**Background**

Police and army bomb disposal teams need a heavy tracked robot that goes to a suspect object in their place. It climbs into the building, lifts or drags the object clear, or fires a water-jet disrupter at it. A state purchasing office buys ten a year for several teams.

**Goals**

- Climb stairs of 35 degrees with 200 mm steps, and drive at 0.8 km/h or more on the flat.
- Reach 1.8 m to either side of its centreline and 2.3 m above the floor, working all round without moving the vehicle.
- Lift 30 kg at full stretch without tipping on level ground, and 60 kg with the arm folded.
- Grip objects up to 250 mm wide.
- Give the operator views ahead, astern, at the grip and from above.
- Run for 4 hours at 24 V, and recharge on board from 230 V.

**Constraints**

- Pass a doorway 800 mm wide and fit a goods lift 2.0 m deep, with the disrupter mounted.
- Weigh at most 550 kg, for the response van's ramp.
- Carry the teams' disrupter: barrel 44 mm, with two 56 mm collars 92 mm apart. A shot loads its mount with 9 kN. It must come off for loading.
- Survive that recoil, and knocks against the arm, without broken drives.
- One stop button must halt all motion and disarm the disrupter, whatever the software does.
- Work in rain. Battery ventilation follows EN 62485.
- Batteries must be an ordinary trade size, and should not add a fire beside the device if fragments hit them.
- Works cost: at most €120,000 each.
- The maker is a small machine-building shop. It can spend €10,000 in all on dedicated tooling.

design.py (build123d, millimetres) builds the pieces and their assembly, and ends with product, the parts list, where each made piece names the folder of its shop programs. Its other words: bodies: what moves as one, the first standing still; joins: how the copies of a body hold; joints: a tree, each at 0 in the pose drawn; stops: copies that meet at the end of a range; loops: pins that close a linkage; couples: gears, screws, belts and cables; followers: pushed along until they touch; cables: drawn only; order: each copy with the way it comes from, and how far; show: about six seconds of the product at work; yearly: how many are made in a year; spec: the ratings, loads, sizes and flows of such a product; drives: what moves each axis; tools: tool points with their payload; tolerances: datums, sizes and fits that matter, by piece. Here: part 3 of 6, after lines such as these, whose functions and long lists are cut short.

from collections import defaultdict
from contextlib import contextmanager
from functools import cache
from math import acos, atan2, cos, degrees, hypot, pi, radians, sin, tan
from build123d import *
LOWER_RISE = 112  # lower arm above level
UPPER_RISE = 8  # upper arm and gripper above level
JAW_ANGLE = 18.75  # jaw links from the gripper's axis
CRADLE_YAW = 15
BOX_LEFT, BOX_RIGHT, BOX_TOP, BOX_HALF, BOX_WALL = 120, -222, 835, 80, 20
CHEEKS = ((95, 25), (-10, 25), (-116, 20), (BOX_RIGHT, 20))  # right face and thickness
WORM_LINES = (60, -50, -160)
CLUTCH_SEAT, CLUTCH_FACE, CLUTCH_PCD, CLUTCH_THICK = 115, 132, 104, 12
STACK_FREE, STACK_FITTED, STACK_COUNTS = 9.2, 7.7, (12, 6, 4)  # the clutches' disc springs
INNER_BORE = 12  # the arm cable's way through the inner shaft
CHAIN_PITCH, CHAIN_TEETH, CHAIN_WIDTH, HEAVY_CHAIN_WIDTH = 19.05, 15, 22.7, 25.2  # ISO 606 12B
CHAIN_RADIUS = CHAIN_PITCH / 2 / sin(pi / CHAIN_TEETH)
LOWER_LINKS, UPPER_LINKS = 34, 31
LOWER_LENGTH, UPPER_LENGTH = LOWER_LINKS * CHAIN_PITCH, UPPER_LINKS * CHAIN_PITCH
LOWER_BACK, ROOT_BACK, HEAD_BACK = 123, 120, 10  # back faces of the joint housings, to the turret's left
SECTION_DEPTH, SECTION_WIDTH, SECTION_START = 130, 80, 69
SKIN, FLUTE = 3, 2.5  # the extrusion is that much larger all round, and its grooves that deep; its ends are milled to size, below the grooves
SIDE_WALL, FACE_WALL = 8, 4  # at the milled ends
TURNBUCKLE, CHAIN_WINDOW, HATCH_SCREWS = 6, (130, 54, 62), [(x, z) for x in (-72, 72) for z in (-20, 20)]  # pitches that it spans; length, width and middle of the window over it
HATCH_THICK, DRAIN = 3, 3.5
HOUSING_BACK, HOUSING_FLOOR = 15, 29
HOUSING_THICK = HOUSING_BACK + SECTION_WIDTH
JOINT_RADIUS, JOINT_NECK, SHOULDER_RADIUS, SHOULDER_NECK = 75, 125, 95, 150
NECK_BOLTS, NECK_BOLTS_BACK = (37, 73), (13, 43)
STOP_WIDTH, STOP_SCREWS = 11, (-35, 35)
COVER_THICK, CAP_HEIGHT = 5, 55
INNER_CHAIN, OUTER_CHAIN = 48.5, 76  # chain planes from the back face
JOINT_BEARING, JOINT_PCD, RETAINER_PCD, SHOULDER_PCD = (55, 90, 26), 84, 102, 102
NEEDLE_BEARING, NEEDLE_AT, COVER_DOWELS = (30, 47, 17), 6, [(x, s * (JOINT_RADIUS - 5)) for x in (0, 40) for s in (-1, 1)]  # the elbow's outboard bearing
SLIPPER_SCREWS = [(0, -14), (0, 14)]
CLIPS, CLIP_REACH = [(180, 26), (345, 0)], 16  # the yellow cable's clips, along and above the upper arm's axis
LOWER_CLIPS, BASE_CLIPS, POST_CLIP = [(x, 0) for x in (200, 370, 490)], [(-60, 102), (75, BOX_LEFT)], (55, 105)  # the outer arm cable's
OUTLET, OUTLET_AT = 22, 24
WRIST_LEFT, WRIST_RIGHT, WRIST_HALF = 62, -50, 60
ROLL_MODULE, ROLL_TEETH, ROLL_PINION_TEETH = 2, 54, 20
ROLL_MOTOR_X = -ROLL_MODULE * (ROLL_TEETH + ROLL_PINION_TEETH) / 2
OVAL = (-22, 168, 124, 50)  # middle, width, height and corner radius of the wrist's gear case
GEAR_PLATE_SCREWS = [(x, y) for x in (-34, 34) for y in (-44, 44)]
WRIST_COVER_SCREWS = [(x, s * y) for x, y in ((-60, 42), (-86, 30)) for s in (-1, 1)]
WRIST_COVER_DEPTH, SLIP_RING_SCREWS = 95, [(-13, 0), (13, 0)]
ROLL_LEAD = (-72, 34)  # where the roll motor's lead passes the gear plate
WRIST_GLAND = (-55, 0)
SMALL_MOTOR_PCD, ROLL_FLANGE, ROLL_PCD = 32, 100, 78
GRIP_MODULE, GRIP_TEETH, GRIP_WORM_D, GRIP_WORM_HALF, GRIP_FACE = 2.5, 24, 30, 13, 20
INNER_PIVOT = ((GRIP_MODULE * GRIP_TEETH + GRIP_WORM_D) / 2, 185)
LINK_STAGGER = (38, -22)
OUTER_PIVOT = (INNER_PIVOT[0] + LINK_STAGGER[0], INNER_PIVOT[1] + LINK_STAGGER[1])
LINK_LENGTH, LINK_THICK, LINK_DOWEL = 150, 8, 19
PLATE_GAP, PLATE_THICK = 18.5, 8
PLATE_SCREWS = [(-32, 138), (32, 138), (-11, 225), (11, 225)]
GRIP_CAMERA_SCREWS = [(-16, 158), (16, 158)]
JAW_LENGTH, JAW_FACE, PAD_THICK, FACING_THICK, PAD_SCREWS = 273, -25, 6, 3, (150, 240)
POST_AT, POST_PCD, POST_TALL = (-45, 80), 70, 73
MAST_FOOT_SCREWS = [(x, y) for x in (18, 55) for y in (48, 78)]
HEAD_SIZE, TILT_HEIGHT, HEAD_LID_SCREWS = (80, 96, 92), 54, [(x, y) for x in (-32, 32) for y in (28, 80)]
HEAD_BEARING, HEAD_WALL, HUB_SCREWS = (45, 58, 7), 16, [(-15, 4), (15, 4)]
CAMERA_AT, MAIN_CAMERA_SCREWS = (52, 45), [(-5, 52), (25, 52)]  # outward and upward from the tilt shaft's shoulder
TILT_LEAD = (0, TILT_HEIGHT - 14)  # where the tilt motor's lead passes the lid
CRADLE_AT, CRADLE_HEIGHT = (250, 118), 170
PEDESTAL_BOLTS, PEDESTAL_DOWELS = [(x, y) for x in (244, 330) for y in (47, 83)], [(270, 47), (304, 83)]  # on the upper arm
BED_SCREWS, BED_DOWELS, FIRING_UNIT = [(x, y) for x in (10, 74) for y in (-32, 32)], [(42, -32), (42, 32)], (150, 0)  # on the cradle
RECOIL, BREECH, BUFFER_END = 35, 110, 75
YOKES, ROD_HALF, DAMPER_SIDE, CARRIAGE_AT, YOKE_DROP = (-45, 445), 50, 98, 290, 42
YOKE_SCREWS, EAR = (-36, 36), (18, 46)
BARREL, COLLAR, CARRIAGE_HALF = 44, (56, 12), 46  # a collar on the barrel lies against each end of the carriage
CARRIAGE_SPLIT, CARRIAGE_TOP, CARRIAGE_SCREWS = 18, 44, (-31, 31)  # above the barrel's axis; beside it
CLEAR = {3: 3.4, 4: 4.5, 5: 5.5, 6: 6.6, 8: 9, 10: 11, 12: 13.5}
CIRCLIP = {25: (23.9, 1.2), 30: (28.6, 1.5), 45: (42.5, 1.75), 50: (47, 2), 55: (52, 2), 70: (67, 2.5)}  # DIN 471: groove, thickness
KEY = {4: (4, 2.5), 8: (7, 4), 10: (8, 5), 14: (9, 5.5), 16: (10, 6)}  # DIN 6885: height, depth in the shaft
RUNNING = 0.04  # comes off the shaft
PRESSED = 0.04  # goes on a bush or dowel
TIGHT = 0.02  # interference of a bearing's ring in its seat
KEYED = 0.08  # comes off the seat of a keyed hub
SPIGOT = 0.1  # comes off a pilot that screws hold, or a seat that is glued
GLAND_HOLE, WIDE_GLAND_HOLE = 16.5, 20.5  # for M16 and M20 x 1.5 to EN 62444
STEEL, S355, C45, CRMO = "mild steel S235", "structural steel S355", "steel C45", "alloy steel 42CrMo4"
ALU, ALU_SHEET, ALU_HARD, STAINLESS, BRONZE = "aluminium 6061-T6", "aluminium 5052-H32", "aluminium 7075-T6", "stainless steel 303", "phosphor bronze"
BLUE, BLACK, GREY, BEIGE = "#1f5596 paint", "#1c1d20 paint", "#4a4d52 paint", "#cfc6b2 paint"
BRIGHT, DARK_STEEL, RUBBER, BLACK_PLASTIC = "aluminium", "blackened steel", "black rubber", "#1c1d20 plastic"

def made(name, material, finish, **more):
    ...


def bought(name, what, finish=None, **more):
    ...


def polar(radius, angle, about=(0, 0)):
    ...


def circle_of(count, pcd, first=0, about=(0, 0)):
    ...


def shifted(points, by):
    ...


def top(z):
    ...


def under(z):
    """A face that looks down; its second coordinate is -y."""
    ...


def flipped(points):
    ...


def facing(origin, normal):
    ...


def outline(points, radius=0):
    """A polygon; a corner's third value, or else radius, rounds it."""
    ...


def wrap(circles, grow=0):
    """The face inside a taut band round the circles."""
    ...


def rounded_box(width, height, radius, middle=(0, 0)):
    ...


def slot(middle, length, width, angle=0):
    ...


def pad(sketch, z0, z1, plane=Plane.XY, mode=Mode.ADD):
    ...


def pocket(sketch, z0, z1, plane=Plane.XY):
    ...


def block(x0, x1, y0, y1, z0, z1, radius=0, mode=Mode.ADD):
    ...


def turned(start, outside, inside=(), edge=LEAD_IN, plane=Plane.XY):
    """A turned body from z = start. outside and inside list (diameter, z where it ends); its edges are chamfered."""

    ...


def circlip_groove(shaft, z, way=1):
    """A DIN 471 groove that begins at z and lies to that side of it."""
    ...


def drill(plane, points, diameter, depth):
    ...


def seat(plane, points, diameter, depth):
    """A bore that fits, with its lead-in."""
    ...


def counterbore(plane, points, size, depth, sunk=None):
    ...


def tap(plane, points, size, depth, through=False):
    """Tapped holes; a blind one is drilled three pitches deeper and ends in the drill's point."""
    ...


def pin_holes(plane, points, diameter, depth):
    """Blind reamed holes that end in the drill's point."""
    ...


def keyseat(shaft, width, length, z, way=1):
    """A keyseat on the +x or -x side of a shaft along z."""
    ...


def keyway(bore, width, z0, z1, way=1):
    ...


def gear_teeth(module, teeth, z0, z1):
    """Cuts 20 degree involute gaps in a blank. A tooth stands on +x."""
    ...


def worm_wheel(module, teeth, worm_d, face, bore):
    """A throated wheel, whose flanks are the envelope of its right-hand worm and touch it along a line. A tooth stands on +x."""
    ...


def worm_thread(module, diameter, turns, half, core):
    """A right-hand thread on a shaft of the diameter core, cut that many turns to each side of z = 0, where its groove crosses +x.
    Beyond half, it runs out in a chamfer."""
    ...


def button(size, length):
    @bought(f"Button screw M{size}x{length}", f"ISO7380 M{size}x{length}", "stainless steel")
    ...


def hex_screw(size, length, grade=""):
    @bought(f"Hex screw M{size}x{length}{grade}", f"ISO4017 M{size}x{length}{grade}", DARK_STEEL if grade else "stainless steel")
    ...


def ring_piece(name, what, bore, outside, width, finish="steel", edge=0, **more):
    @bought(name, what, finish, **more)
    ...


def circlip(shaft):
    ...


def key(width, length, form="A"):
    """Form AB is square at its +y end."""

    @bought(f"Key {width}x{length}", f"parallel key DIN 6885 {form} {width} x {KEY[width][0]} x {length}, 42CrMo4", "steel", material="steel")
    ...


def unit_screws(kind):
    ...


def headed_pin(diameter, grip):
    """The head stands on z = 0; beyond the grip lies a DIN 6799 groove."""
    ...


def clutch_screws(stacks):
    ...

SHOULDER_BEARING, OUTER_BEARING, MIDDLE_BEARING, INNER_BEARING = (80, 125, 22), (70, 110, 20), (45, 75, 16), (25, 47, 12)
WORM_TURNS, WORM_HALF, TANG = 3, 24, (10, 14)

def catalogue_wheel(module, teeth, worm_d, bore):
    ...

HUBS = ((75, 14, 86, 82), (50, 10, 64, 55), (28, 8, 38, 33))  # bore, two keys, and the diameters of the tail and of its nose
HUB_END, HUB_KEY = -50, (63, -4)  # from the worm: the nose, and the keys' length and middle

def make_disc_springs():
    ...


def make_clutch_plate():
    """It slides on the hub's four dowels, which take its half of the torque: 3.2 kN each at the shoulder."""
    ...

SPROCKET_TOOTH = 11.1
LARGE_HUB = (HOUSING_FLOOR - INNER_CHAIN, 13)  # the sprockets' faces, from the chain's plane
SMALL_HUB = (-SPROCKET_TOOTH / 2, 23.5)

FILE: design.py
SHAFT_END = INNER_CHAIN + LARGE_HUB[1] + 6.5
LARGE_KEY, LARGE_KEY_AT, SMALL_KEY, SMALL_KEY_AT = (16, 32), INNER_CHAIN + sum(LARGE_HUB) / 2, (8, 28), sum(SMALL_HUB) / 2
SHOULDER_DOWELS, JOINT_DOWELS = circle_of(2, SHOULDER_PCD, 18), circle_of(2, JOINT_PCD, 60)  # they carry the joints' torques


def hub_keyseats(number):
    for way in (-1, 1):
        keyseat(*HUBS[number][:2], HUB_KEY[0], WORM_LINES[number] + HUB_KEY[1], way)


def large_keyseats(back):
    """They run out through the shaft's end."""
    for way in (-1, 1):
        keyseat(55, LARGE_KEY[0], 2 * LARGE_KEY[1], back + LARGE_KEY_AT + LARGE_KEY[1] / 2, way)


@made("Shoulder shaft", CRMO, DARK_STEEL)
def make_shoulder_shaft():
    end, line, pilot = CHEEKS[1][0], WORM_LINES[0], LOWER_BACK + HOUSING_FLOOR - 2.7
    with BuildPart() as part:
        turned(end - 6, [(OUTER_BEARING[0], line + HUB_END + 0.5), (HUBS[0][0] - KEYED, line + 30), (SHOULDER_BEARING[0], BOX_LEFT), (92, LOWER_BACK - 1), (124 - SPIGOT, LOWER_BACK + 14), (72, pilot)], [(57, pilot - 32), (60, pilot)])
        circlip_groove(70, end, -1)
        hub_keyseats(0)
        drill(top(LOWER_BACK + 14), SHOULDER_DOWELS, 10, 15)
        tap(top(LOWER_BACK + 14), circle_of(10, SHOULDER_PCD), 8, 15, through=True)
    return part.part


@made("Middle shaft", CRMO, "steel")
def make_middle_shaft():
    end, line, tip = CHEEKS[2][0], WORM_LINES[1], LOWER_BACK + SHAFT_END
    with BuildPart() as part:
        turned(end - 5, [(MIDDLE_BEARING[0], line + HUB_END + 0.5), (HUBS[1][0] - KEYED, line + 30), (55 - RUNNING, tip)], [(32, tip - 28), (34, tip)])
        circlip_groove(45, end, -1)
        circlip_groove(55, LOWER_BACK + INNER_CHAIN + LARGE_HUB[1])
        hub_keyseats(1)
        large_keyseats(LOWER_BACK)
    return part.part


@made("Inner shaft", CRMO, "steel")
def make_inner_shaft():
    end, line, chain = CHEEKS[3][0], WORM_LINES[2], LOWER_BACK + OUTER_CHAIN
    tip = chain + SMALL_HUB[1] + 5
    with BuildPart() as part:
        turned(end - 4, [(INNER_BEARING[0], line + HUB_END + 0.5), (HUBS[2][0] - KEYED, line + 30), (30 - RUNNING, tip)], [(INNER_BORE, tip)])
        circlip_groove(25, end, -1)
        circlip_groove(30, chain + SMALL_HUB[1])
        hub_keyseats(2)
        for way in (-1, 1):
            keyseat(30, *SMALL_KEY, chain + SMALL_KEY_AT, way)
    return part.part


@made("Joint shaft", CRMO, DARK_STEEL)
def make_joint_shaft():
    """Elbow and wrist share it; z = 0 is the back face of the joint head."""
    with BuildPart() as part:
        turned(-17, [(106 - SPIGOT, -3), (64, 3), (JOINT_BEARING[0], HOUSING_FLOOR - 0.5), (55 - KEYED, SHAFT_END)], [(34, SHAFT_END)])
        circlip_groove(55, INNER_CHAIN + LARGE_HUB[1])
        counterbore(top(-3), circle_of(6, JOINT_PCD, 30), 8, 14, 7)
        drill(top(-3), JOINT_DOWELS, 10, 14)
        large_keyseats(0)
    return part.part


UPPER_CHAIN = HEAD_BACK + INNER_CHAIN


@made("Through shaft", CRMO, "steel")
def make_through_shaft():
    """It takes the wrist's drive through the elbow, and carries half the chains' pull to the bearing in the elbow's cover."""
    chain, ring_end = LOWER_BACK + OUTER_CHAIN, LOWER_BACK + HOUSING_THICK + NEEDLE_AT + NEEDLE_BEARING[2]
    tip = ring_end + 5
    with BuildPart() as part:
        turned(UPPER_CHAIN - SMALL_HUB[1] - 5, [(30 - RUNNING, UPPER_CHAIN - SMALL_HUB[0]), (40, LOWER_BACK - 19.2), (30 - RUNNING, tip)], [(15, tip)])
        circlip_groove(30, UPPER_CHAIN - SMALL_HUB[1], -1)
        for z in (chain + SMALL_HUB[1], ring_end):  # the bearing's inner ring lies between these two
            circlip_groove(30, z)
        for z in (UPPER_CHAIN - SMALL_KEY_AT, chain + SMALL_KEY_AT):
            for way in (-1, 1):
                keyseat(30, *SMALL_KEY, z, way)
    return part.part


def chain_sprocket(bore, key_width, hub, faces, collar=()):
    """A gap lies on +x. The collar bears on a bearing's inner ring."""
    half = SPROCKET_TOOTH / 2
    steps = [*collar, *[(hub, -half)] * (faces[0] < -half), (100, half), (hub, faces[1])]
    turned(faces[0], steps, [(bore, faces[1])])
    gap = wrap([(CHAIN_RADIUS, 0, 6.25), (CHAIN_RADIUS + 8, 0, 10.4)])
    pocket(Sketch([(Rot(0, 0, 360 * k / CHAIN_TEETH) * gap).face() for k in range(CHAIN_TEETH)]), -half, half)
    for way in (-1, 1):
        keyway(bore, key_width, *faces, way)


@made("Large sprocket", CRMO, "steel")
def make_large_sprocket():
    with BuildPart() as part:
        chain_sprocket(55, LARGE_KEY[0], 74, LARGE_HUB, [(68, LARGE_HUB[0] + 2)])
    return part.part


@made("Small sprocket", CRMO, "steel")
def make_small_sprocket():
    with BuildPart() as part:
        chain_sprocket(30, SMALL_KEY[0], 50, SMALL_HUB)
    return part.part


def roller_chain(links, turn, width):
    """Round two sprockets that stand that many pitches apart on x, each with a gap at the angle turn. A turnbuckle closes it in the middle
    of the strand on +y, which the arm's weight leaves slack; it takes up 20 mm, and never reaches a sprocket. Its clevises are riveted on.
    Its round sleeve and lock rings have a hole every 60 degrees for a 5 mm tommy bar, which swings 80 degrees in the tube's window."""
    step, half, length = 360 / CHAIN_TEETH, CHAIN_TEETH / 2, links * CHAIN_PITCH
    pins = []
    for k in range(2 * links + CHAIN_TEETH):
        side, u = divmod(k + (turn - 90) / step % 1, half + links)
        x, y = polar(CHAIN_RADIUS, 90 + step * u) if u < half else ((u - half) * CHAIN_PITCH, -CHAIN_RADIUS)
        pins.append((length - x, -y) if side else (x, y))
    middle = min(pins, key=lambda p: hypot(p[0] - length / 2, p[1] - CHAIN_RADIUS))
    reach = TURNBUCKLE * CHAIN_PITCH / 2
    pins = [p for p in pins if hypot(p[0] - middle[0], p[1] - middle[1]) > reach - 1]
    wheels, line = [(0, 0, CHAIN_RADIUS), (length, 0, CHAIN_RADIUS)], Plane((*middle, 0), x_dir=(0, 0, 1), z_dir=(1, 0, 0))
    with BuildSketch() as plates:
        add(wrap(wheels, 5.5))
        add(wrap(wheels, -5.5), mode=Mode.SUBTRACT)
        add(rounded_box(2 * reach - 28, 20, 0, middle), mode=Mode.SUBTRACT)
        with Locations(pins):
            Circle(8)
    with BuildSketch() as rollers:
        with Locations(pins):
            Circle(12.07 / 2)
    with BuildPart() as part:
        pad(plates.sketch, -width / 2, -5.85)
        pad(plates.sketch, 5.85, width / 2)
        pad(rollers.sketch, -5.85, 5.85)
        for s in (-1, 1):
            pad(rounded_box(width, 16, 0), *sorted((s * (reach - 14), s * (reach - 8.5))), line)  # clevis
        turned(14 - reach, [(12, -33), (20, -24.2), (16, -23.8), (20, 23.8), (16, 24.2), (20, 33), (12, reach - 14)], edge=0, plane=line)  # rods, lock rings and sleeve
        for k in range(6):
            side = Plane(line.location * Rot(0, 0, 60 * k) * Plane.YZ.offset(10).location)
            drill(side, [(0, z) for z in (-28.5, 8 * (k % 3 - 1), 28.5)], 5, 3.5)
    return part.part


def chain(name, links, turn, heavy, grams):
    kind = "reinforced roller chain 12B-1 H, 40 kN" if heavy else "roller chain 12B-1, 29 kN"

    @bought(name, f"{kind}, pitch 19.05, {2 * links + CHAIN_TEETH - TURNBUCKLE} links, with an M12 capstan turnbuckle that spans {TURNBUCKLE} more", DARK_STEEL, grams=grams)
    def make():
        return roller_chain(links, turn, HEAVY_CHAIN_WIDTH if heavy else CHAIN_WIDTH)

    return make


# With the rated load the elbow's chain carries 8 kN, and the wrist's two carry 4.
make_elbow_chain = chain("Lower chain", LOWER_LINKS, LOWER_RISE - UPPER_RISE, True, 2300)
make_wrist_chain = chain("Wrist chain", LOWER_LINKS, LOWER_RISE - UPPER_RISE, False, 1900)
make_upper_chain = chain("Upper chain", UPPER_LINKS, 0, False, 1770)


# ================================================================ links
# A joint housing has x along its link and its back face on z = 0; the link's section lies in its neck.
def housing_outline(radius, neck):
    with BuildSketch() as sketch:
        Circle(radius)
        with Locations((neck / 2, 0)):
            Rectangle(neck, 2 * JOINT_RADIUS)
        if radius > JOINT_RADIUS:
            fillet(sketch.vertices().filter_by_position(Axis.X, 1, neck - 1), 30)
    return sketch.sketch


def cover_screws(radius, neck):
    return [polar(radius - 5, a) for a in (125, 180, 235)] + [(x, s * (JOINT_RADIUS - 5)) for x in (neck - 45, neck - 7) for s in (-1, 1)]


def cap_screws(radius):
    return circle_of(4, 2 * radius - 24, 0)


def neck_bolts(neck):
    return [(s, neck - back, z) for s in (-1, 1) for back in NECK_BOLTS_BACK for z in NECK_BOLTS]


def stop_middle(neck):
    return SECTION_START + neck - JOINT_NECK - STOP_WIDTH / 2


def joint_housing(radius, neck):
    half, start = SECTION_DEPTH / 2 + 0.1, SECTION_START + neck - JOINT_NECK
    pad(housing_outline(radius, neck), 0, HOUSING_THICK)
    drill(top(HOUSING_THICK), [(0, 0)], 2 * (radius - JOINT_RADIUS + half), HOUSING_THICK - HOUSING_FLOOR)
    block(0, neck, -half, half, HOUSING_FLOOR, HOUSING_THICK, mode=Mode.SUBTRACT)
    block(start - STOP_WIDTH, neck + 11, -half, half, HOUSING_BACK, HOUSING_FLOOR, 11, Mode.SUBTRACT)
    tap(top(HOUSING_BACK), [(stop_middle(neck), y) for y in STOP_SCREWS], 4, 8)
    tap(top(HOUSING_THICK), cover_screws(radius, neck), 4, 10)
    for s, x, z in neck_bolts(neck):
        drill(facing((x, s * JOINT_RADIUS, z), (0, s, 0)), [(0, 0)], CLEAR[8], 10)


@made("Shoulder housing", ALU, BLACK)
def make_shoulder_housing():
    with BuildPart() as part:
        joint_housing(SHOULDER_RADIUS, SHOULDER_NECK)
        seat(under(0), [(0, 0)], 124, 14)
        drill(top(HOUSING_FLOOR), [(0, 0)], 73, HOUSING_FLOOR)
        counterbore(top(HOUSING_FLOOR), circle_of(10, SHOULDER_PCD), 8, HOUSING_FLOOR, 7)
        drill(top(HOUSING_FLOOR), SHOULDER_DOWELS, 10, HOUSING_FLOOR)
        drill(facing((-SHOULDER_RADIUS, 0, HOUSING_FLOOR + DRAIN), (-1, 0, 0)), [(0, 0)], DRAIN, 12)  # it drains the raised arm
    return part.part


@made("Joint head", ALU, BLACK)
def make_joint_head():
    with BuildPart() as part:
        joint_housing(JOINT_RADIUS, JOINT_NECK)
        seat(top(HOUSING_FLOOR), [(0, 0)], JOINT_BEARING[1], JOINT_BEARING[2])
        drill(top(HOUSING_FLOOR), [(0, 0)], 82, HOUSING_FLOOR)
        tap(top(HOUSING_FLOOR), circle_of(4, RETAINER_PCD, 45), 5, 11)
        pin_holes(top(HOUSING_THICK), COVER_DOWELS, 5, 12)
    return part.part


@made("Arm root", ALU, BLACK)
def make_arm_root():
    with BuildPart() as part:
        joint_housing(JOINT_RADIUS, JOINT_NECK)
        seat(under(0), [(0, 0)], 106, 14)
        drill(top(HOUSING_FLOOR), [(0, 0)], 50, HOUSING_FLOOR)
        tap(under(14), circle_of(6, JOINT_PCD, 30), 8, HOUSING_FLOOR - 14, through=True)
        drill(under(14), JOINT_DOWELS, 10, HOUSING_FLOOR - 14)
        for x, line in MAST_FOOT_SCREWS:
            tap(facing((x, JOINT_RADIUS, ROOT_BACK - line), (0, 1, 0)), [(0, 0)], 6, 10, through=True)
    return part.part

@made("Tube stop", C45, "zinc steel")
def make_tube_stop():
    """The tube's end bears on it under the chains' pull."""
    with BuildPart() as part:
        pad(rounded_box(STOP_WIDTH, 106, 1), HOUSING_BACK, HOUSING_FLOOR)
        drill(top(HOUSING_FLOOR), [(0, y) for y in STOP_SCREWS], CLEAR[4], HOUSING_FLOOR - HOUSING_BACK)
    return part.part


@made("Bearing retainer", STEEL, "zinc steel")
def make_bearing_retainer():
    with BuildPart() as part:
        turned(0, [(114, 3)], [(82, 3)], edge=0)
        drill(top(3), circle_of(4, RETAINER_PCD, 45), CLEAR[5], 3)
    return part.part


def joint_cover(radius, neck):
    with BuildPart() as part:
        pad(housing_outline(radius, neck), 0, COVER_THICK)
        drill(top(COVER_THICK), [(0, 0)], 2 * radius - 44, COVER_THICK)
        drill(top(COVER_THICK), cover_screws(radius, neck), CLEAR[4], COVER_THICK)
        tap(top(COVER_THICK), cap_screws(radius - 3), 4, COVER_THICK, through=True)
    return part.part


@made("Shoulder cover", ALU, BLACK)
def make_shoulder_cover():
    return joint_cover(SHOULDER_RADIUS, SHOULDER_NECK)


@made("Joint cover", ALU, BLACK)
def make_joint_cover():
    return joint_cover(JOINT_RADIUS, JOINT_NECK)


@made("Elbow cover", ALU, BLACK)
def make_elbow_cover():
    """Its boss holds the elbow's second bearing, outboard of both chains, and its dowels take their pull."""
    high, face = NEEDLE_AT + NEEDLE_BEARING[2], top(COVER_THICK)
    with BuildPart() as part:
        pad(housing_outline(JOINT_RADIUS, JOINT_NECK), 0, COVER_THICK)
        turned(COVER_THICK, [(64, high)], edge=0)
        seat(top(high), [(0, 0)], NEEDLE_BEARING[1] - PRESSED, NEEDLE_BEARING[2])
        drill(top(high), [(0, 0)], 41, high)
        drill(under(0), [(0, 0)], 52, NEEDLE_AT - 1)
        pocket(slot((43, 0), 30, 16, 90), 0, COVER_THICK)  # arm cable
        drill(face, COVER_DOWELS, 5, COVER_THICK)
        drill(face, cover_screws(JOINT_RADIUS, JOINT_NECK), CLEAR[4], COVER_THICK)
        tap(face, cap_screws(JOINT_RADIUS - 3), 4, COVER_THICK, through=True)
    return part.part


def cone_cap(radius, outlet=0):
    """A hollow cone with a round nose."""
    rim, nose, wall = radius - 9.5, radius * 0.3, 3
    with BuildPart() as part:
        revolve(Plane.XZ * outline([(0, 0), (rim, 0), (rim, 10, 6), (nose, CAP_HEIGHT, 22), (0, CAP_HEIGHT)]), Axis.Z)
        revolve(Plane.XZ * outline([(0, 0), (rim - 12, 0), (rim - 12, 15), (nose - 1, CAP_HEIGHT - wall, 19), (0, CAP_HEIGHT - wall)]), Axis.Z, mode=Mode.SUBTRACT)
        counterbore(top(30), cap_screws(radius - 3), 4, 30, 25)
        if outlet:
            drill(facing((*polar(radius, 45), OUTLET_AT), (1, 1, 0)), [(0, 0)], outlet, radius - 20)
    return part.part


@made("Shoulder cap", "PA12", BLACK_PLASTIC)
def make_shoulder_cap():
    return cone_cap(SHOULDER_RADIUS)


@made("Elbow cap", "PA12", BLACK_PLASTIC)
def make_elbow_cap():
    return cone_cap(JOINT_RADIUS)


@made("Outlet cap", "PA12", BLACK_PLASTIC)
def make_outlet_cap():
    return cone_cap(JOINT_RADIUS, OUTLET)


make_outlet_sleeve = ring_piece("Outlet sleeve", "rubber cable sleeve 10 x 22 x 30", 10, OUTLET + 2 * PRESSED, 30, RUBBER, 0.5, material="rubber")


@made("Wrist cap", ALU, BRIGHT)
def make_wrist_cap():
    with BuildPart() as part:
        turned(0, [(2 * JOINT_RADIUS - 20, 4), (76, 10)], [(0, 7), (26, 10)])
        drill(top(4), cap_screws(JOINT_RADIUS - 3), CLEAR[4], 4)
    return part.part


def link_section():
    """The extruded section of both links, on y and z. The side that has the hatch is plain."""
    middle = HOUSING_BACK + SECTION_WIDTH / 2
    with BuildSketch() as sketch:
        with Locations((0, middle)):
            RectangleRounded(SECTION_DEPTH + 2 * SKIN, SECTION_WIDTH + 2 * SKIN, 4)
            RectangleRounded(SECTION_DEPTH - 2 * SIDE_WALL, SECTION_WIDTH - 2 * FACE_WALL, 2, mode=Mode.SUBTRACT)
            with GridLocations(26, SECTION_WIDTH + 2 * SKIN, 4, 2):
                Rectangle(7, 2 * FLUTE, mode=Mode.SUBTRACT)
            with Locations((-SECTION_DEPTH / 2 - SKIN, 0)):
                Rectangle(2 * FLUTE, 5, mode=Mode.SUBTRACT)
    return sketch.sketch


TUBE_HALF, TUBE_BACK, TUBE_FACE = SECTION_DEPTH / 2 + SKIN, HOUSING_BACK - SKIN, HOUSING_THICK + SKIN


def tube_ends(length, root_neck):
    """From and to, of the two ends that lie in the necks. They are plain all round, and bedded in liquid gasket like the covers."""
    return (SECTION_START + root_neck - JOINT_NECK, root_neck + 0.5), (length - JOINT_NECK - 0.5, length - SECTION_START)


def hatch_plane(length):
    return Plane((length / 2, TUBE_HALF, CHAIN_WINDOW[2]), x_dir=(1, 0, 0), z_dir=(0, 1, 0))


def link_tube(length, root_neck):
    """It lies along x, from the axis of the joint that carries it."""
    ends, middle = tube_ends(length, root_neck), (0, HOUSING_BACK + SECTION_WIDTH / 2)
    pad(link_section(), ends[0][0], ends[1][1], Plane.YZ)
    with BuildSketch() as skin:
        add(rounded_box(SECTION_DEPTH + 10, SECTION_WIDTH + 10, 0, middle))
        add(rounded_box(SECTION_DEPTH, SECTION_WIDTH, 0, middle), mode=Mode.SUBTRACT)
    for end in ends:
        pocket(skin.sketch, *end, Plane.YZ)
    pocket(rounded_box(*CHAIN_WINDOW[:2], 8), -SIDE_WALL - SKIN, 0, hatch_plane(length))
    tap(hatch_plane(length), HATCH_SCREWS, 4, SIDE_WALL + SKIN, through=True)
    for s, x, z in neck_bolts(root_neck) + [(s, length - x, z) for s, x, z in neck_bolts(JOINT_NECK)]:
        tap(facing((x, s * SECTION_DEPTH / 2, z), (0, s, 0)), [(0, 0)], 8, SIDE_WALL, through=True)
    drill(top(TUBE_FACE), [(length / 2 + x, 0) for _, x in SLIPPER_SCREWS], CLEAR[6], FACE_WALL + SKIN)


@made("Lower tube", "aluminium 6063-T6", "#34363a paint")
def make_lower_tube():
    with BuildPart() as part:
        link_tube(LOWER_LENGTH, SHOULDER_NECK)
        tap(top(TUBE_FACE), LOWER_CLIPS, 4, FACE_WALL + SKIN, through=True)
    return part.part


@made("Upper tube", "aluminium 6063-T6", "#34363a paint")
def make_upper_tube():
    with BuildPart() as part:
        link_tube(UPPER_LENGTH, JOINT_NECK)
        for x, line in PEDESTAL_BOLTS:
            tap(facing((x, -TUBE_HALF, line - HEAD_BACK), (0, -1, 0)), [(0, 0)], 8, SIDE_WALL + SKIN, through=True)
        for x, line in PEDESTAL_DOWELS:
            drill(facing((x, -TUBE_HALF, line - HEAD_BACK), (0, -1, 0)), [(0, 0)], 10, SIDE_WALL + SKIN)
        tap(under(TUBE_BACK), CLIPS, 4, FACE_WALL + SKIN, through=True)
    return part.part


@made("Chain hatch", ALU_SHEET, "#34363a paint")
def make_chain_hatch():
    """A tommy bar reaches the turnbuckles behind it; it is bedded in liquid gasket."""
    with BuildPart() as part:
        pad(rounded_box(CHAIN_WINDOW[0] + 30, CHAIN_WINDOW[1] + 10, 6), 0, HATCH_THICK)
        drill(top(HATCH_THICK), HATCH_SCREWS, CLEAR[4], HATCH_THICK)
    return part.part


@made("Chain slipper", "acetal (POM)", "white plastic")  # it keeps the arm cable off the chains
def make_chain_slipper():
    half, face = CHAIN_RADIUS - 14, HOUSING_THICK - FACE_WALL
    with BuildPart() as part:
        pad(rounded_box(56, 2 * half, 10), face - 56, face)
        drill(facing((28, 0, face - 38), (1, 0, 0)), [(0, 0)], 22, 56)
        tap(top(face), [(x, 0) for _, x in SLIPPER_SCREWS], 6, 16)
    return part.part


# ================================================================ wrist and gripper
# These pieces have x to the turret's left, y up and z along the gripper, from the wrist axis.
ROLL_BEARING = (60, 85, 13)
GEAR_FACE = (-86, -70)
PLATE_BACK = -WRIST_HALF - 8
SMALL_MOTOR_SCREWS = circle_of(4, SMALL_MOTOR_PCD, 45)


@made("Wrist body", ALU, BLACK)
def make_wrist_body():
    h, side = WRIST_HALF, Plane((WRIST_LEFT, 0, 0), x_dir=(0, 0, 1), z_dir=(1, 0, 0))
    with BuildPart() as part:
        pad(outline([(WRIST_LEFT, -h, 3), (WRIST_LEFT, h, 3), (WRIST_RIGHT, h, 18), (WRIST_RIGHT, -h, 18)]), -h, h)
        drill(top(h), [(0, 0)], 66, 2 * h)
        for face in (top(h), under(-h)):
            seat(face, [(0, 0)], ROLL_BEARING[1] - TIGHT, ROLL_BEARING[2])
            drill(face, [(0, 0)], 78, ROLL_BEARING[2] + 2)
        seat(side, [(0, 0)], 106, 14)
        tap(side.offset(-14), circle_of(6, JOINT_PCD, 30), 8, 15)
        pin_holes(side.offset(-14), JOINT_DOWELS, 10, 13)
        tap(under(-h), GEAR_PLATE_SCREWS, 5, 11)
    return part.part


def oval(shrink=0, flatten=0):
    middle, width, height, radius = OVAL
    return rounded_box(width - 2 * shrink, height - 2 * shrink - 2 * flatten, radius - shrink - flatten / 2, (middle, 0))


@made("Gear plate", ALU, BLACK)
def make_gear_plate():
    back = under(PLATE_BACK)
    with BuildPart() as part:
        pad(oval(), PLATE_BACK, -WRIST_HALF)
        drill(back, [(0, 0)], 78, 8)
        seat(back, [(ROLL_MOTOR_X, 0)], 20, 8)
        counterbore(back, GEAR_PLATE_SCREWS, 5, 8, 5)
        counterbore(back, shifted(SMALL_MOTOR_SCREWS, (ROLL_MOTOR_X, 0)), 4, 8)
        drill(back, WRIST_COVER_SCREWS, CLEAR[4], 8)
        drill(back, flipped([ROLL_LEAD]), 9, 8)
    return part.part


INSERT = (5.6, 8)


@bought("Insert M4", "knurled brass heat-set insert M4 x 8", "brass", material="brass")
def make_insert():
    with BuildPart() as part:
        turned(-INSERT[1], [(INSERT[0] + PRESSED, 0)], edge=0.3)
        tap(top(0), [(0, 0)], 4, INSERT[1], through=True)
    return part.part


@made("Wrist cover", "PA12", BLACK_PLASTIC)
def make_wrist_cover():
    back = PLATE_BACK - WRIST_COVER_DEPTH
    rows = ((PLATE_BACK, 0), (PLATE_BACK - 34, 0), (PLATE_BACK - 66, 5), (back, 16))
    with BuildPart() as part:
        loft([top(z) * oval(0, flatten) for z, flatten in rows], ruled=True)
        loft([top(max(z, back + 3)) * oval(3, flatten) for z, flatten in rows], ruled=True, mode=Mode.SUBTRACT)
        for x, y in WRIST_COVER_SCREWS:
            outward = degrees(atan2(y, x + 56))
            pad(slot(polar(9, outward, (x, y)), 30, 11, outward) & oval(1), PLATE_BACK - 22, PLATE_BACK)
        drill(top(PLATE_BACK), WRIST_COVER_SCREWS, INSERT[0], INSERT[1] + 2)
        drill(under(back), SLIP_RING_SCREWS, CLEAR[4], 3)
        drill(under(back), [WRIST_GLAND], GLAND_HOLE, 3)
    return part.part


@made("Roll tube", CRMO, DARK_STEEL)
def make_roll_tube():
    with BuildPart() as part:
        turned(GEAR_FACE[0] - 6, [(50 - KEYED, 0.5 - WRIST_HALF), (ROLL_BEARING[0], WRIST_HALF), (66, ROLL_FLANGE - 8), (90, ROLL_FLANGE)], [(25, ROLL_FLANGE)])
        drill(top(ROLL_FLANGE), [(0, 0)], 50, 145)  # the grip motor lies in it
        circlip_groove(50, GEAR_FACE[0], -1)
        drill(top(ROLL_FLANGE), circle_of(6, ROLL_PCD), CLEAR[6], 8)
    return part.part


GRIP_RING, GEAR_LIP = (53, 22), 3  # the spring ring's outside and width; the lip behind it, which centres the gear
make_tolerance_ring = ring_piece("Tolerance ring", "corrugated tolerance ring 50 x 53 x 22, to slip at 50 N m", 50 - KEYED - PRESSED, GRIP_RING[0] + PRESSED, GRIP_RING[1], material="spring steel")


@made("Roll gear", C45, "steel")
def make_roll_gear():
    """The tolerance ring in its bore grips the roll tube, and slips when a jaw is knocked."""
    with BuildPart() as part:
        turned(GEAR_FACE[0], [(ROLL_MODULE * (ROLL_TEETH + 2), GEAR_FACE[1]), (68, -WRIST_HALF)], [(50, GEAR_FACE[0] + GEAR_LIP), (GRIP_RING[0], -WRIST_HALF)])
        gear_teeth(ROLL_MODULE, ROLL_TEETH, *GEAR_FACE)
    return part.part


@made("Roll pinion", C45, "steel")
def make_roll_pinion():
    with BuildPart() as part:
        turned(GEAR_FACE[0] - 12, [(28, GEAR_FACE[0]), (ROLL_MODULE * (ROLL_PINION_TEETH + 2), GEAR_FACE[1])], [(12, GEAR_FACE[1])])
        gear_teeth(ROLL_MODULE, ROLL_PINION_TEETH, *GEAR_FACE)
        keyway(12, 4, GEAR_FACE[0] - 12, GEAR_FACE[1])
        tap(facing((-14, 0, GEAR_FACE[0] - 6), (-1, 0, 0)), [(0, 0)], 5, 9, through=True)
    return part.part


def small_drive(name, what, length, reach, grams, end):
    """A 40 mm gearmotor. Its face is z = 0, and its shaft points to +z and ends in a "tang", or has a "key" or a "flat" on +x."""
    diameter = 10 if end == "flat" else 12

    @bought(f"{name} motor", what, "#55585c paint", grams=grams)
    def case():
        with BuildPart() as part:
            turned(-length, [(36, -length * 0.55), (40, 0), (20 - RUNNING, 2)], [(0, -20), (diameter + 0.1, 2)], edge=0.8)
            tap(top(0), SMALL_MOTOR_SCREWS, 4, 9)
        return part.part

    @bought(f"{name} motor shaft", what, "steel", material="steel")
    def shaft():
        with BuildPart() as part:
            turned(-19.9, [(diameter - RUNNING / 2, reach)])
            if end == "tang":
                for s in (-1, 1):
                    block(-7, 7, *sorted((s * (6 - SPIGOT) / 2, s * 7)), reach - 8, reach, mode=Mode.SUBTRACT)
            elif end == "key":
                keyseat(diameter, 4, 22, reach - 14)
            else:
                block(4, 6, -6, 6, 5, reach, mode=Mode.SUBTRACT)
        return part.part

    return case, shaft


make_roll_motor, make_roll_motor_shaft = small_drive("Roll", "DC motor 24 V 45 W with planetary gearhead 169:1, brake and encoder", 150, 37, 1000, "key")
make_grip_motor, make_grip_motor_shaft = small_drive("Grip", "DC motor 24 V 45 W with planetary gearhead 169:1, encoder and torque sensor", 115, 21, 850, "tang")
make_head_motor, make_head_motor_shaft = small_drive("Head", "DC motor 24 V 6 W with self-locking gearhead 720:1 and absolute magnetic encoder", 68, 27, 320, "flat")
SLIP_RING = "capsule slip ring, 2 ways 10 A and 16 ways 2 A"


@bought("Slip ring", SLIP_RING, BLACK_PLASTIC, grams=90)
def make_slip_ring():
    back = PLATE_BACK - WRIST_COVER_DEPTH + 3
    with BuildPart() as part:
        turned(back, [(38, -98)], [(0, -125), (18.1, -98)])
        tap(under(back), SLIP_RING_SCREWS, 4, 9)
    return part.part


@bought("Slip ring rotor", SLIP_RING, BLACK_PLASTIC, grams=30)
def make_slip_ring_rotor():
    with BuildPart() as part:
        turned(-124.9, [(18, -96), (30, GEAR_FACE[0] - 6), (25 - SPIGOT, -78)])
    return part.part


BLOCK_FRONT, NOSE_BACK = 150, 217


def plate_taps(points):
    for x, z in points:
        tap(facing((x, PLATE_GAP, z), (0, 1, 0)), [(0, 0)], 6, 2 * PLATE_GAP, through=True)


@made("Gripper block", ALU, BLACK)
def make_gripper_block():
    with BuildPart() as part:
        block(-48, 48, -46, 46, ROLL_FLANGE, 124, 14)
        block(-42, 42, -PLATE_GAP, PLATE_GAP, 124, BLOCK_FRONT, 3)
        seat(top(BLOCK_FRONT), [(0, 0)], 18, BLOCK_FRONT - ROLL_FLANGE)
        seat(under(ROLL_FLANGE), [(0, 0)], 20, 3)
        counterbore(top(BLOCK_FRONT), SMALL_MOTOR_SCREWS, 4, BLOCK_FRONT - ROLL_FLANGE, 31)
        tap(under(ROLL_FLANGE), circle_of(6, ROLL_PCD), 6, 14)
        drill(top(124), [(0, 22.5)], 5.5, 24)  # camera lead
        plate_taps(PLATE_SCREWS[:2])
    return part.part


@made("Nose block", ALU, BLACK)
def make_nose_block():
    with BuildPart() as part:
        block(-19, 19, -PLATE_GAP, PLATE_GAP, NOSE_BACK, NOSE_BACK + 16, 3)
        seat(under(NOSE_BACK), [(0, 0)], 12, 16)
        plate_taps(PLATE_SCREWS[2:])
    return part.part


@made("Grip worm", CRMO, "steel")
def make_grip_worm():
    """z = 0 lies between the two wheels."""
    z, root = INNER_PIVOT[1], GRIP_WORM_D - 2.5 * GRIP_MODULE - 0.75
    with BuildPart() as part:
        turned(113.5 - z, [(16 - RUNNING / 2, BLOCK_FRONT + 1.6 - z), (root, NOSE_BACK - 1.1 - z), (10 - RUNNING / 2, NOSE_BACK + 14 - z)])
        block(-9, 9, -3, 3, 113.5 - z, 121.5 - z, mode=Mode.SUBTRACT)
        worm_thread(GRIP_MODULE, GRIP_WORM_D, WORM_TURNS, GRIP_WORM_HALF, root)
    return part.part


@bought("Grip wheel", catalogue_wheel(GRIP_MODULE, GRIP_TEETH, GRIP_WORM_D, 10) + ", with a pin hole", "bronze", material="bronze")
def make_grip_wheel():
    with BuildPart() as part:
        worm_wheel(GRIP_MODULE, GRIP_TEETH, GRIP_WORM_D, GRIP_FACE, 10)
        drill(top(GRIP_FACE / 2), [polar(LINK_DOWEL, -90 - JAW_ANGLE)], 6, GRIP_FACE)
    return part.part


# Plates, links and jaws have x to the left, y along the gripper and z down.
@made("Gripper plate", ALU_HARD, BLACK)
def make_gripper_plate():
    half = [(52, 125, 4), (100, 148, 10), (100, 178, 10), (30, 236, 10)]
    face = top(PLATE_THICK)
    with BuildPart() as part:
        pad(outline(half + [(-x, y, r) for x, y, r in half[::-1]]), 0, PLATE_THICK)
        drill(face, [(s * x, y) for s in (-1, 1) for x, y in (INNER_PIVOT, OUTER_PIVOT)], 10, PLATE_THICK)
        drill(face, PLATE_SCREWS, CLEAR[6], PLATE_THICK)
        pocket(slot((0, 125), 44, 9, 90), 0, PLATE_THICK)  # camera lead
        tap(face, GRIP_CAMERA_SCREWS, 5, PLATE_THICK, through=True)
    return part.part


@made("Jaw link", ALU_HARD, GREY)
def make_jaw_link():
    with BuildPart() as part:
        pad(slot((0, LINK_LENGTH / 2), LINK_LENGTH + 22, 22, 90), 0, LINK_THICK)
        drill(top(LINK_THICK), [(0, 0)], 12, LINK_THICK)
        drill(top(LINK_THICK), [(0, LINK_LENGTH)], 10, LINK_THICK)
        drill(top(LINK_THICK), [(0, LINK_DOWEL)], 6, LINK_THICK)
    return part.part


@made("Link spacer", BRONZE, "bronze")
def make_link_spacer():
    with BuildPart() as part:
        turned(-GRIP_FACE / 2, [(16, GRIP_FACE / 2)], [(10, GRIP_FACE / 2)])
    return part.part


@made("Jaw", ALU_HARD, GREY)
def make_jaw():
    half, (dx, dy) = GRIP_FACE / 2 - 0.1, LINK_STAGGER
    with BuildPart() as part:
        pad(outline([(JAW_FACE, 8, 6), (-8, -14, 10), (dx + 14, dy - 20, 12), (dx + 14, dy + 12, 12), (-8, 105, 40), (JAW_FACE + 12, JAW_LENGTH, 4), (JAW_FACE, JAW_LENGTH)]), -half, half)
        drill(top(half), [(0, 0), LINK_STAGGER], 12, 2 * half)
        drill(top(half), [(JAW_FACE + 6, JAW_LENGTH - 12)], 4.1, 2 * half)  # socket for a whisker
        for y in PAD_SCREWS:
            tap(facing((JAW_FACE, y, 0), (-1, 0, 0)), [(0, 0)], 4, 8)
    return part.part


def pad_outline():
    start = PAD_SCREWS[0] - 25
    return rounded_box(34, JAW_LENGTH - start, 0, (0, (start + JAW_LENGTH) / 2))


@made("Jaw pad", C45, DARK_STEEL)
def make_jaw_pad():
    with BuildPart() as part:
        pad(pad_outline(), 0, PAD_THICK)
        counterbore(top(PAD_THICK), [(0, y) for y in PAD_SCREWS], 4, PAD_THICK, 4)
    return part.part


@made("Jaw facing", "rubber NR", RUBBER)
def make_jaw_facing():
    """With friction 0.7 and 470 N a jaw, the pair holds 660 N: over twice the rated 30 kg."""
    with BuildPart() as part:
        pad(pad_outline(), 0, FACING_THICK)
        drill(top(FACING_THICK), [(0, y) for y in PAD_SCREWS], 9, FACING_THICK)
    return part.part


@made("Root pin", CRMO, "zinc steel")
def make_root_pin():
    return headed_pin(10, 2 * (PLATE_GAP + PLATE_THICK) + 0.2)


@made("Jaw pin", CRMO, "zinc steel")
def make_jaw_pin():
    return headed_pin(10, GRIP_FACE + 2 * LINK_THICK + 0.2)


@bought("Gripper camera", "colour camera 12 V with two 24 V LED lamps and visor, IP67", "#b9b6ac paint", grams=650)
def make_gripper_camera():
    """It stands on y = 0, and looks along z."""
    with BuildPart() as part:
        block(-24, 24, 0, 6, 150, 205)
        block(-24, 24, 6, 58, 172, 255, 7)
        block(-44, 44, 54, 58, 186, 262)
        turned(255, [(36, 262)], [(0, 259), (28, 262)], plane=Plane((0, 31, 0)))
        for s in (-1, 1):
            turned(182, [(30, 200), (46, 250)], [(0, 246), (38, 250)], edge=2, plane=Plane((s * 52, 33, 0)))
        block(-45, 45, 26, 40, 203, 235)
        for x, z in GRIP_CAMERA_SCREWS:
            drill(facing((x, 6, z), (0, 1, 0)), [(0, 0)], CLEAR[5], 6)
    return part.part


# ================================================================ camera head and tool cradle
# These pieces have x along the upper arm, y to its left and z up.
POST_SCREWS_AT = circle_of(4, POST_PCD, 45)


@made("Post foot", ALU, BLACK)
def make_post_foot():
    with BuildPart() as part:
        block(POST_AT[0] - 42, 68, POST_AT[1] - 42, ROOT_BACK, 0, 12, 14)
        drill(top(12), [POST_AT], 44, 12)
        tap(top(12), shifted(POST_SCREWS_AT, POST_AT), 5, 12, through=True)
        drill(top(12), MAST_FOOT_SCREWS, CLEAR[6], 12)
        tap(top(12), [POST_CLIP], 4, 12, through=True)
    return part.part


@made("Camera post", ALU, BLACK)
def make_camera_post():
    with BuildPart() as part:
        turned(0, [(80, 6), (56, POST_TALL), (45, POST_TALL + 8)], [(20, POST_TALL + 8)])
        drill(under(0), [(0, 0)], 43, POST_TALL - 5)
        drill(top(6), POST_SCREWS_AT, CLEAR[5], 6)
        counterbore(top(POST_TALL + 8), SMALL_MOTOR_SCREWS, 4, 13)
    return part.part


@made("Head housing", ALU, "#3b4048 paint")
def make_head_housing():
    """z = 0 is its underside, round the post; it is open to the right."""
    length, width, height = HEAD_SIZE
    left, right = Plane.XZ.offset(-width / 2), Plane.XZ.offset(width / 2)
    outer = facing((0, width / 2, TILT_HEIGHT), (0, 1, 0))
    with BuildPart() as part:
        pad(outline([(-length / 2, 0, 3), (length / 2, 0, 3), (length / 2, height, 8), (-length / 2, height, 8)]), -width / 2, width / 2, Plane.XZ)
        pocket(rounded_box(48, 52, 12, (0, TILT_HEIGHT)), HEAD_WALL, width, left)
        for face in (outer, under(0)):
            seat(face, [(0, 0)], HEAD_BEARING[1] - TIGHT, HEAD_BEARING[2])
            drill(face, [(0, 0)], 52, 9)
        seat(outer.offset(-9), [(0, 0)], 20, HEAD_WALL - 9)
        counterbore(outer.offset(-9), SMALL_MOTOR_SCREWS, 4, HEAD_WALL - 9, 3.5)
        drill(under(0), [(0, 0)], 10, 28)
        tap(facing((length / 2, 0, 16), (1, 0, 0)), [(0, 0)], 6, length / 2 - 4, through=True)
        tap(right, HEAD_LID_SCREWS, 4, 9)
    return part.part


@made("Head lid", ALU, "#3b4048 paint")
def make_head_lid():
    length, _, height = HEAD_SIZE
    with BuildPart() as part:
        pad(outline([(-length / 2, 0, 3), (length / 2, 0, 3), (length / 2, height, 8), (-length / 2, height, 8)]), 0, 3)
        drill(top(3), HEAD_LID_SCREWS, CLEAR[4], 3)
        drill(top(3), [TILT_LEAD], 9, 3)
    return part.part


@made("Tilt hub", ALU, BRIGHT)
def make_tilt_hub():
    """It runs in the head's bearing and carries the camera, so that the motor's shaft only turns it; z = 0 is the head's side."""
    with BuildPart() as part:
        turned(-HEAD_BEARING[2], [(HEAD_BEARING[0], 0), (49, 3)], [(11, 3)])
        tap(top(3), HUB_SCREWS, 5, HEAD_BEARING[2] + 3, through=True)
    return part.part


@made("Camera bracket", ALU, BLACK)
def make_camera_bracket():
    """An angle on the tilt hub; y = 0 is its face toward the head."""
    with BuildPart() as part:
        pad(outline([(0, -18), (16, -18), (16, -12), (74, -12), (74, -2), (16, -2), (16, 18), (0, 18)]), -22, 38, Plane.YZ)
        drill(facing((0, 0, 4), (0, -1, 0)), [(0, 0)], 10, 16)
        tap(facing((0, 4.5, 18), (0, 0, 1)), [(0, 0)], 6, 10, through=True)
        for x, z in HUB_SCREWS:
            drill(facing((x, 0, 4 + z), (0, -1, 0)), [(0, 0)], CLEAR[5], 16)
        drill(top(-2), MAIN_CAMERA_SCREWS, CLEAR[6], 10)
    return part.part


LAMP_SCREWS = [(x, CAMERA_AT[0]) for x in (96, 106)]


@bought("Main camera", "colour zoom camera 12 V in a sealed tube with sun shield and microphone", "#2e2f31 paint", grams=1900)
def make_main_camera():
    y, z = CAMERA_AT
    line = facing((0, y, z + 4), (1, 0, 0))
    with BuildPart() as part:
        turned(-58, [(90, -40), (94, 150), (90, 186)], [(0, 172), (78, 186)], edge=1.5, plane=line)
        block(-18, 38, y - 16, y + 16, -2, 14)
        turned(-95, [(16, -58)], plane=facing((0, y - 28, z), (1, 0, 0)))  # plug
        tap(under(-2), flipped(MAIN_CAMERA_SCREWS), 6, 12)
        tap(under(z - 43), flipped(LAMP_SCREWS), 4, 8)
    return part.part


@bought("Camera lamps", "two LED lamps 24 V 6 W on a saddle, IP67", BEIGE, grams=260)
def make_camera_lamps():
    y, z = CAMERA_AT
    with BuildPart() as part:
        pad(outline([(y - 51, z + 25), (y - 51, z - 47, 45), (y + 51, z - 47, 45), (y + 51, z + 25)]), 91, 111, Plane.YZ)
        block(91, 111, y - 72, y + 72, z + 13, z + 25)
        pocket(slot((y, z + 24), 134, 94, 90), 91, 111, Plane.YZ)
        drill(under(z - 47), flipped(LAMP_SCREWS), CLEAR[4], 5)
        for s in (-1, 1):
            turned(63, [(30, 141)], [(0, 138), (24, 141)], edge=1.2, plane=facing((0, y + s * 79, z + 19), (1, 0, 0)))
    return part.part


CRADLE_BED = CRADLE_HEIGHT - YOKE_DROP


def on_arm(points):
    """From the cradle's x and y to the upper arm's."""
    return [polar(hypot(x, y), degrees(atan2(y, x)) + CRADLE_YAW, CRADLE_AT) for x, y in points]


@made("Cradle pedestal", ALU, BLACK)
def make_cradle_pedestal():
    """Its shelf reaches under the barrel; dowels above and below take the recoil."""
    high = CRADLE_BED - 10 - TUBE_HALF
    with BuildPart() as part:
        block(232, 342, 35, 180, 0, high, 10)
        block(232, 342, 105, 180, 0, high - 28, mode=Mode.SUBTRACT)
        counterbore(top(high), PEDESTAL_BOLTS, 8, high, high - 17)
        tap(top(high), on_arm(BED_SCREWS), 8, 18)
        pin_holes(top(high), on_arm(BED_DOWELS), 10, 15)
        pin_holes(under(0), flipped(PEDESTAL_DOWELS), 10, 17)
    return part.part


@made("Cradle bed", ALU, BLACK)
def make_cradle_bed():
    with BuildPart() as part:
        block(YOKES[0] - 12, YOKES[1] + 12, -52, 52, 0, 10, 8)
        drill(top(10), BED_SCREWS + [(x, y) for x in YOKES for y in YOKE_SCREWS], CLEAR[8], 10)
        drill(top(10), BED_DOWELS, 10, 10)
        tap(top(10), shifted(unit_screws("firing"), FIRING_UNIT), 4, 10, through=True)
    return part.part


# Yokes and carriage have z along the tool, x to its left and y up.
def yoke():
    pad(outline([(-68, -YOKE_DROP, 6), (70, -YOKE_DROP, 10), (DAMPER_SIDE + 22, -24, 12), (DAMPER_SIDE + 22, 18, 14), (40, 32, 30), (-68, 32, 16)]), -12, 12)
    seat(top(12), [(-ROD_HALF, 0), (ROD_HALF, 0)], 20, 24)
    drill(top(12), [(DAMPER_SIDE, 0)], CLEAR[10], 24)
    for x in YOKE_SCREWS:
        tap(facing((x, -YOKE_DROP, 0), (0, -1, 0)), [(0, 0)], 8, 17)
    for s in (-1, 1):
        tap(facing((s * ROD_HALF, 32, 0), (0, 1, 0)), [(0, 0)], 6, 23, through=True)


def saddle(width, half):
    """A seat for the barrel that is open upward."""
    pocket(slot((0, 40), 80 + width, width, 90), -half, half)


@made("Cradle yoke", ALU, BLACK)
def make_cradle_yoke():
    with BuildPart() as part:
        yoke()
        seat(top(12), [(0, 0)], 45, 24)
        tap(facing((0, 32, 0), (0, 1, 0)), [(0, 0)], 6, 10.5, through=True)
    return part.part


@made("Front yoke", ALU, BLACK)
def make_front_yoke():
    with BuildPart() as part:
        yoke()
        saddle(BARREL + 2, 12)
    return part.part


@made("Guide rod", STAINLESS, "stainless steel")
def make_guide_rod():
    with BuildPart() as part:
        turned(YOKES[0] - 14, [(20 - RUNNING, YOKES[1] + 36)])
    return part.part


def carriage_outline():
    half = [(20, -CARRIAGE_HALF), (78, -26), (78, 26), (20, CARRIAGE_HALF)]
    return outline(half + [(-x, z) for x, z in half[::-1]], 6)


@made("Cradle carriage", ALU, "#a89f8c paint")
def make_cradle_carriage():
    with BuildPart() as part:
        pad(carriage_outline(), -CARRIAGE_SPLIT, YOKE_DROP - 4, Plane.XZ)
        pad(outline([(10, 0), (78, 0), (78, EAR[0], 7), (DAMPER_SIDE + 16, EAR[0], 6), (DAMPER_SIDE + 16, EAR[1], 6), (10, EAR[1])]), -CARRIAGE_SPLIT, 16, Plane.XZ)  # it drives the damper's rod
        drill(top(EAR[1]), [(DAMPER_SIDE, 0)], 16, EAR[1] - EAR[0])
        tap(facing((DAMPER_SIDE, CARRIAGE_SPLIT, sum(EAR) / 2), (0, 1, 0)), [(0, 0)], 6, 11, through=True)
        saddle(BARREL, CARRIAGE_HALF)
        drill(top(CARRIAGE_HALF), [(-ROD_HALF, 0), (ROD_HALF, 0)], 20, 2 * CARRIAGE_HALF)
        for x in CARRIAGE_SCREWS:
            tap(facing((x, CARRIAGE_SPLIT, 0), (0, 1, 0)), [(0, 0)], 8, 20)
    return part.part


@made("Carriage cap", ALU, "#a89f8c paint")
def make_carriage_cap():
    """It stands 1 mm off the carriage, so that its two screws clamp the barrel. They have no thread locker: with them out, the disrupter lifts off."""
    with BuildPart() as part:
        pad(carriage_outline(), -CARRIAGE_TOP, -CARRIAGE_SPLIT - 1, Plane.XZ)
        drill(top(CARRIAGE_HALF), [(0, 0)], BARREL, 2 * CARRIAGE_HALF)
        for x in CARRIAGE_SCREWS:
            counterbore(facing((x, CARRIAGE_TOP, 0), (0, 1, 0)), [(0, 0)], 8, CARRIAGE_TOP - CARRIAGE_SPLIT)
    return part.part


DISRUPTER = "water-jet disrupter with two recoil collars, outside only"


@bought("Disrupter", DISRUPTER, "#6a6a6a paint", grams=2600)
def make_disrupter():
    """The front collar takes the carriage back in a shot, with 9 kN; the carriage brings the barrel forward by the same collar."""
    (collar, width), barrel = COLLAR, BARREL - RUNNING
    rear, front = (CARRIAGE_AT + s * (CARRIAGE_HALF + 0.1) for s in (-1, 1))
    with BuildPart() as part:
        turned(BREECH, [(52, 146), (barrel, rear - width), (collar, rear), (barrel, front), (collar, front + width), (barrel, 478)], edge=1)
        turned(20, [(14, 34)], plane=facing((0, 0, BREECH + 18), (0, 1, 0)))  # socket of the firing lead
    return part.part


@bought("Disrupter nozzle", DISRUPTER, "#4fb4d8 plastic", grams=150)
def make_disrupter_nozzle():
    with BuildPart() as part:
        turned(478, [(40, 500), (37, 660)], [(0, 640), (28, 660)], edge=1.5)
        for z in range(530, 621, 15):
            block(-20, 20, 14, 20, z - 3, z + 3, mode=Mode.SUBTRACT)
    return part.part


BUFFER, DAMPER = f"hydraulic recoil buffer 62 x 167 with return spring, stroke {RECOIL}", f"sprung return damper 36 x 508, stroke {RECOIL}, preload 150 N, tapped foot"


@bought("Recoil buffer", BUFFER, "#6b3a2c paint", grams=700)
def make_recoil_buffer():
    with BuildPart() as part:
        turned(YOKES[0] - 12, [(45 - SPIGOT, YOKES[0] + 12), (62, BUFFER_END)], [(0, 10 - RECOIL), (24.1, BUFFER_END)], edge=1.5)
    return part.part


@bought("Buffer rod", BUFFER, "chrome", grams=200)
def make_buffer_rod():
    with BuildPart() as part:
        turned(12, [(24, BREECH)], edge=2)
    return part.part


@bought("Side damper", DAMPER, "#6b3a2c paint", grams=450)
def make_side_damper():
    with BuildPart() as part:
        turned(YOKES[0] + 12, [(36, 270)], edge=1)
        drill(top(270), [(0, 0)], 22.1, 72 + RECOIL)
        tap(under(YOKES[0] + 12), [(0, 0)], 10, 19)
    return part.part


@bought("Damper rod", DAMPER, "chrome", grams=250)
def make_damper_rod():
    with BuildPart() as part:
        turned(200, [(22, CARRIAGE_AT + EAR[0]), (16 - RUNNING, YOKES[1] - 12), (10, YOKES[1] + 30)], edge=1)
    return part.part


# ================================================================ putting it together
places, bodies = defaultdict(list), defaultdict(list, hull=[])
joins, joints, stops, couples, loops, drives, order = [], [], [], [], [], [], []
benches = [order]


def point(frame, x=0, y=0, z=0):
    return [round(v, 4) for v in (frame * Pos(x, y, z)).position]


def way(frame, x=0, y=0, z=1):
    return [round(v, 6) for v in (frame * Pos(x, y, z)).position - frame.position]


def copy_of(make, at, body):
    places[make.name].append(at)
    name = f"{make.name}-{len(places[make.name])}"
    bodies[body].append(name)
    return name


def step(names, at, come=(0, 0, 1), travel=60):
    """come is the side that they come from, in the frame at, or a list of moves; a word says how a band is laid in place."""
    if isinstance(come, list):
        benches[-1].append({"put": names, "path": [way(at, *move) for move in come]})
    else:
        benches[-1].append({"put": names, **({"in_place": come} if isinstance(come, str) else {"from": way(at, *come), "travel": travel})})


def put(make, at, body, come=(0, 0, 1), travel=60, **joined):
    """One copy in a step of its own; press=, weld= and so on name what it is joined to."""
    name = copy_of(make, at, body)
    step([name], at, come, travel)
    joins.extend([name, other, kind] for kind, others in joined.items() for other in ([others] if isinstance(others, str) else others))
    return name


def put_unit(parts, at, come=(0, 0, 1), travel=60):
    """The parts (piece, place, body) of one bought unit."""
    names = [copy_of(*part) for part in parts]
    step(names, at, come, travel)
    return names


def put_many(make, at, points, z, body, come=(0, 0, 1), travel=45):
    return put_unit([(make, at * Pos(x, y, z), body) for x, y in points], at, come, travel)


def put_bearing(rings, at, shaft, housing, come=(0, 0, 1), travel=60):
    """shaft and housing: (body, copy)."""
    names = put_unit([(rings[0], at, shaft[0]), (rings[1], at, housing[0])], at, come, travel)
    joins.extend([ring, seat_on, "press"] for ring, (_, seat_on) in zip(names, (shaft, housing)) if seat_on)
    return names

def put_key(width, length, at, shaft, z, body, side=1, along=0, form="A"):
    """In the keyseat of the shaft that stands at that frame; inside a housing it comes that far along the shaft."""
    depth = KEY[width][1]
    seat_at = at * Plane((side * (shaft / 2 - depth), 0, z), x_dir=(0, side, 0), z_dir=(side, 0, 0)).location
    return put(key(width, length, form), seat_at, body, [(0, 0, depth + 1), (0, along, 0)] if along else (0, 0, 1), 12)


def put_dowels(make, at, points, z, body, into, come=(0, 0, 1)):
    """into: the copy that they are pressed into, or one for each."""
    pins = put_many(make, at, points, z, body, come)
    joins.extend([pin, into if isinstance(into, str) else into[k], "press"] for k, pin in enumerate(pins))


def put_circlip(shaft, at, z, body, on, side=1):
    clip = circlip(shaft)
    return put(clip, at * Pos(0, 0, z - CIRCLIP[shaft][1] * (side < 0)), body, (0, 0, side), 12, snap=on)


def put_clutch_plate(at, stacks, body):
    """at: the plate's pressing face, with z away from the hub."""
    put(make_clutch_plate, at, body)
    put_many(make_disc_springs, at, flipped(clutch_screws(stacks)), CLUTCH_THICK, body)
    put_many(hex_screw(6, 35, " 10.9"), at, flipped(clutch_screws(stacks)), CLUTCH_THICK + STACK_FITTED, body)


def put_clip(make, at, body):
    put(make, at, body, travel=20)
    put(button(4, 8), at * Pos(0, 0, 2), body, travel=20)


@contextmanager
def built_aside(name, at, come=(0, 0, 1), travel=100):
    benches.append([])
    yield
    steps = benches.pop()
    benches[-1].append({"group": name, "steps": steps})
    step([f"@{name}"], at, come, travel)


def hinge(name, on, at, span=None, moves=None, turn=1):
    joints.append({"name": name, "type": "hinge", "on": on, "moves": moves or name, "at": point(at), "axis": way(at, 0, 0, turn), **({"range": span} if span else {})})


def slide(name, on, at, axis, span, moves=None, **more):
    joints.append({"name": name, "type": "slide", "on": on, "moves": moves or name, "at": point(at), "axis": way(at, *axis), "range": span, **more})


def drive(joint, by, rated, peak, speed, **more):
    drives.append({"joint": joint, "by": by, "rated": rated, "peak": peak, "speed": speed, "brake": True, **more})


def frame(origin, x, z):
    return Plane(origin, x_dir=x, z_dir=z).location


def flank(s, x, y, z):
    """On the left (1) or right (-1) side, with z outward and y up."""
    return frame((s * x, y, z), (0, s, 0), (s, 0, 0))


WORLD, OVER, SIDE = Location(), Rot(180, 0, 0), Plane.YZ.location
SIDES = ((1, "left"), (-1, "right"))
DOWN = (0, 0, -1)
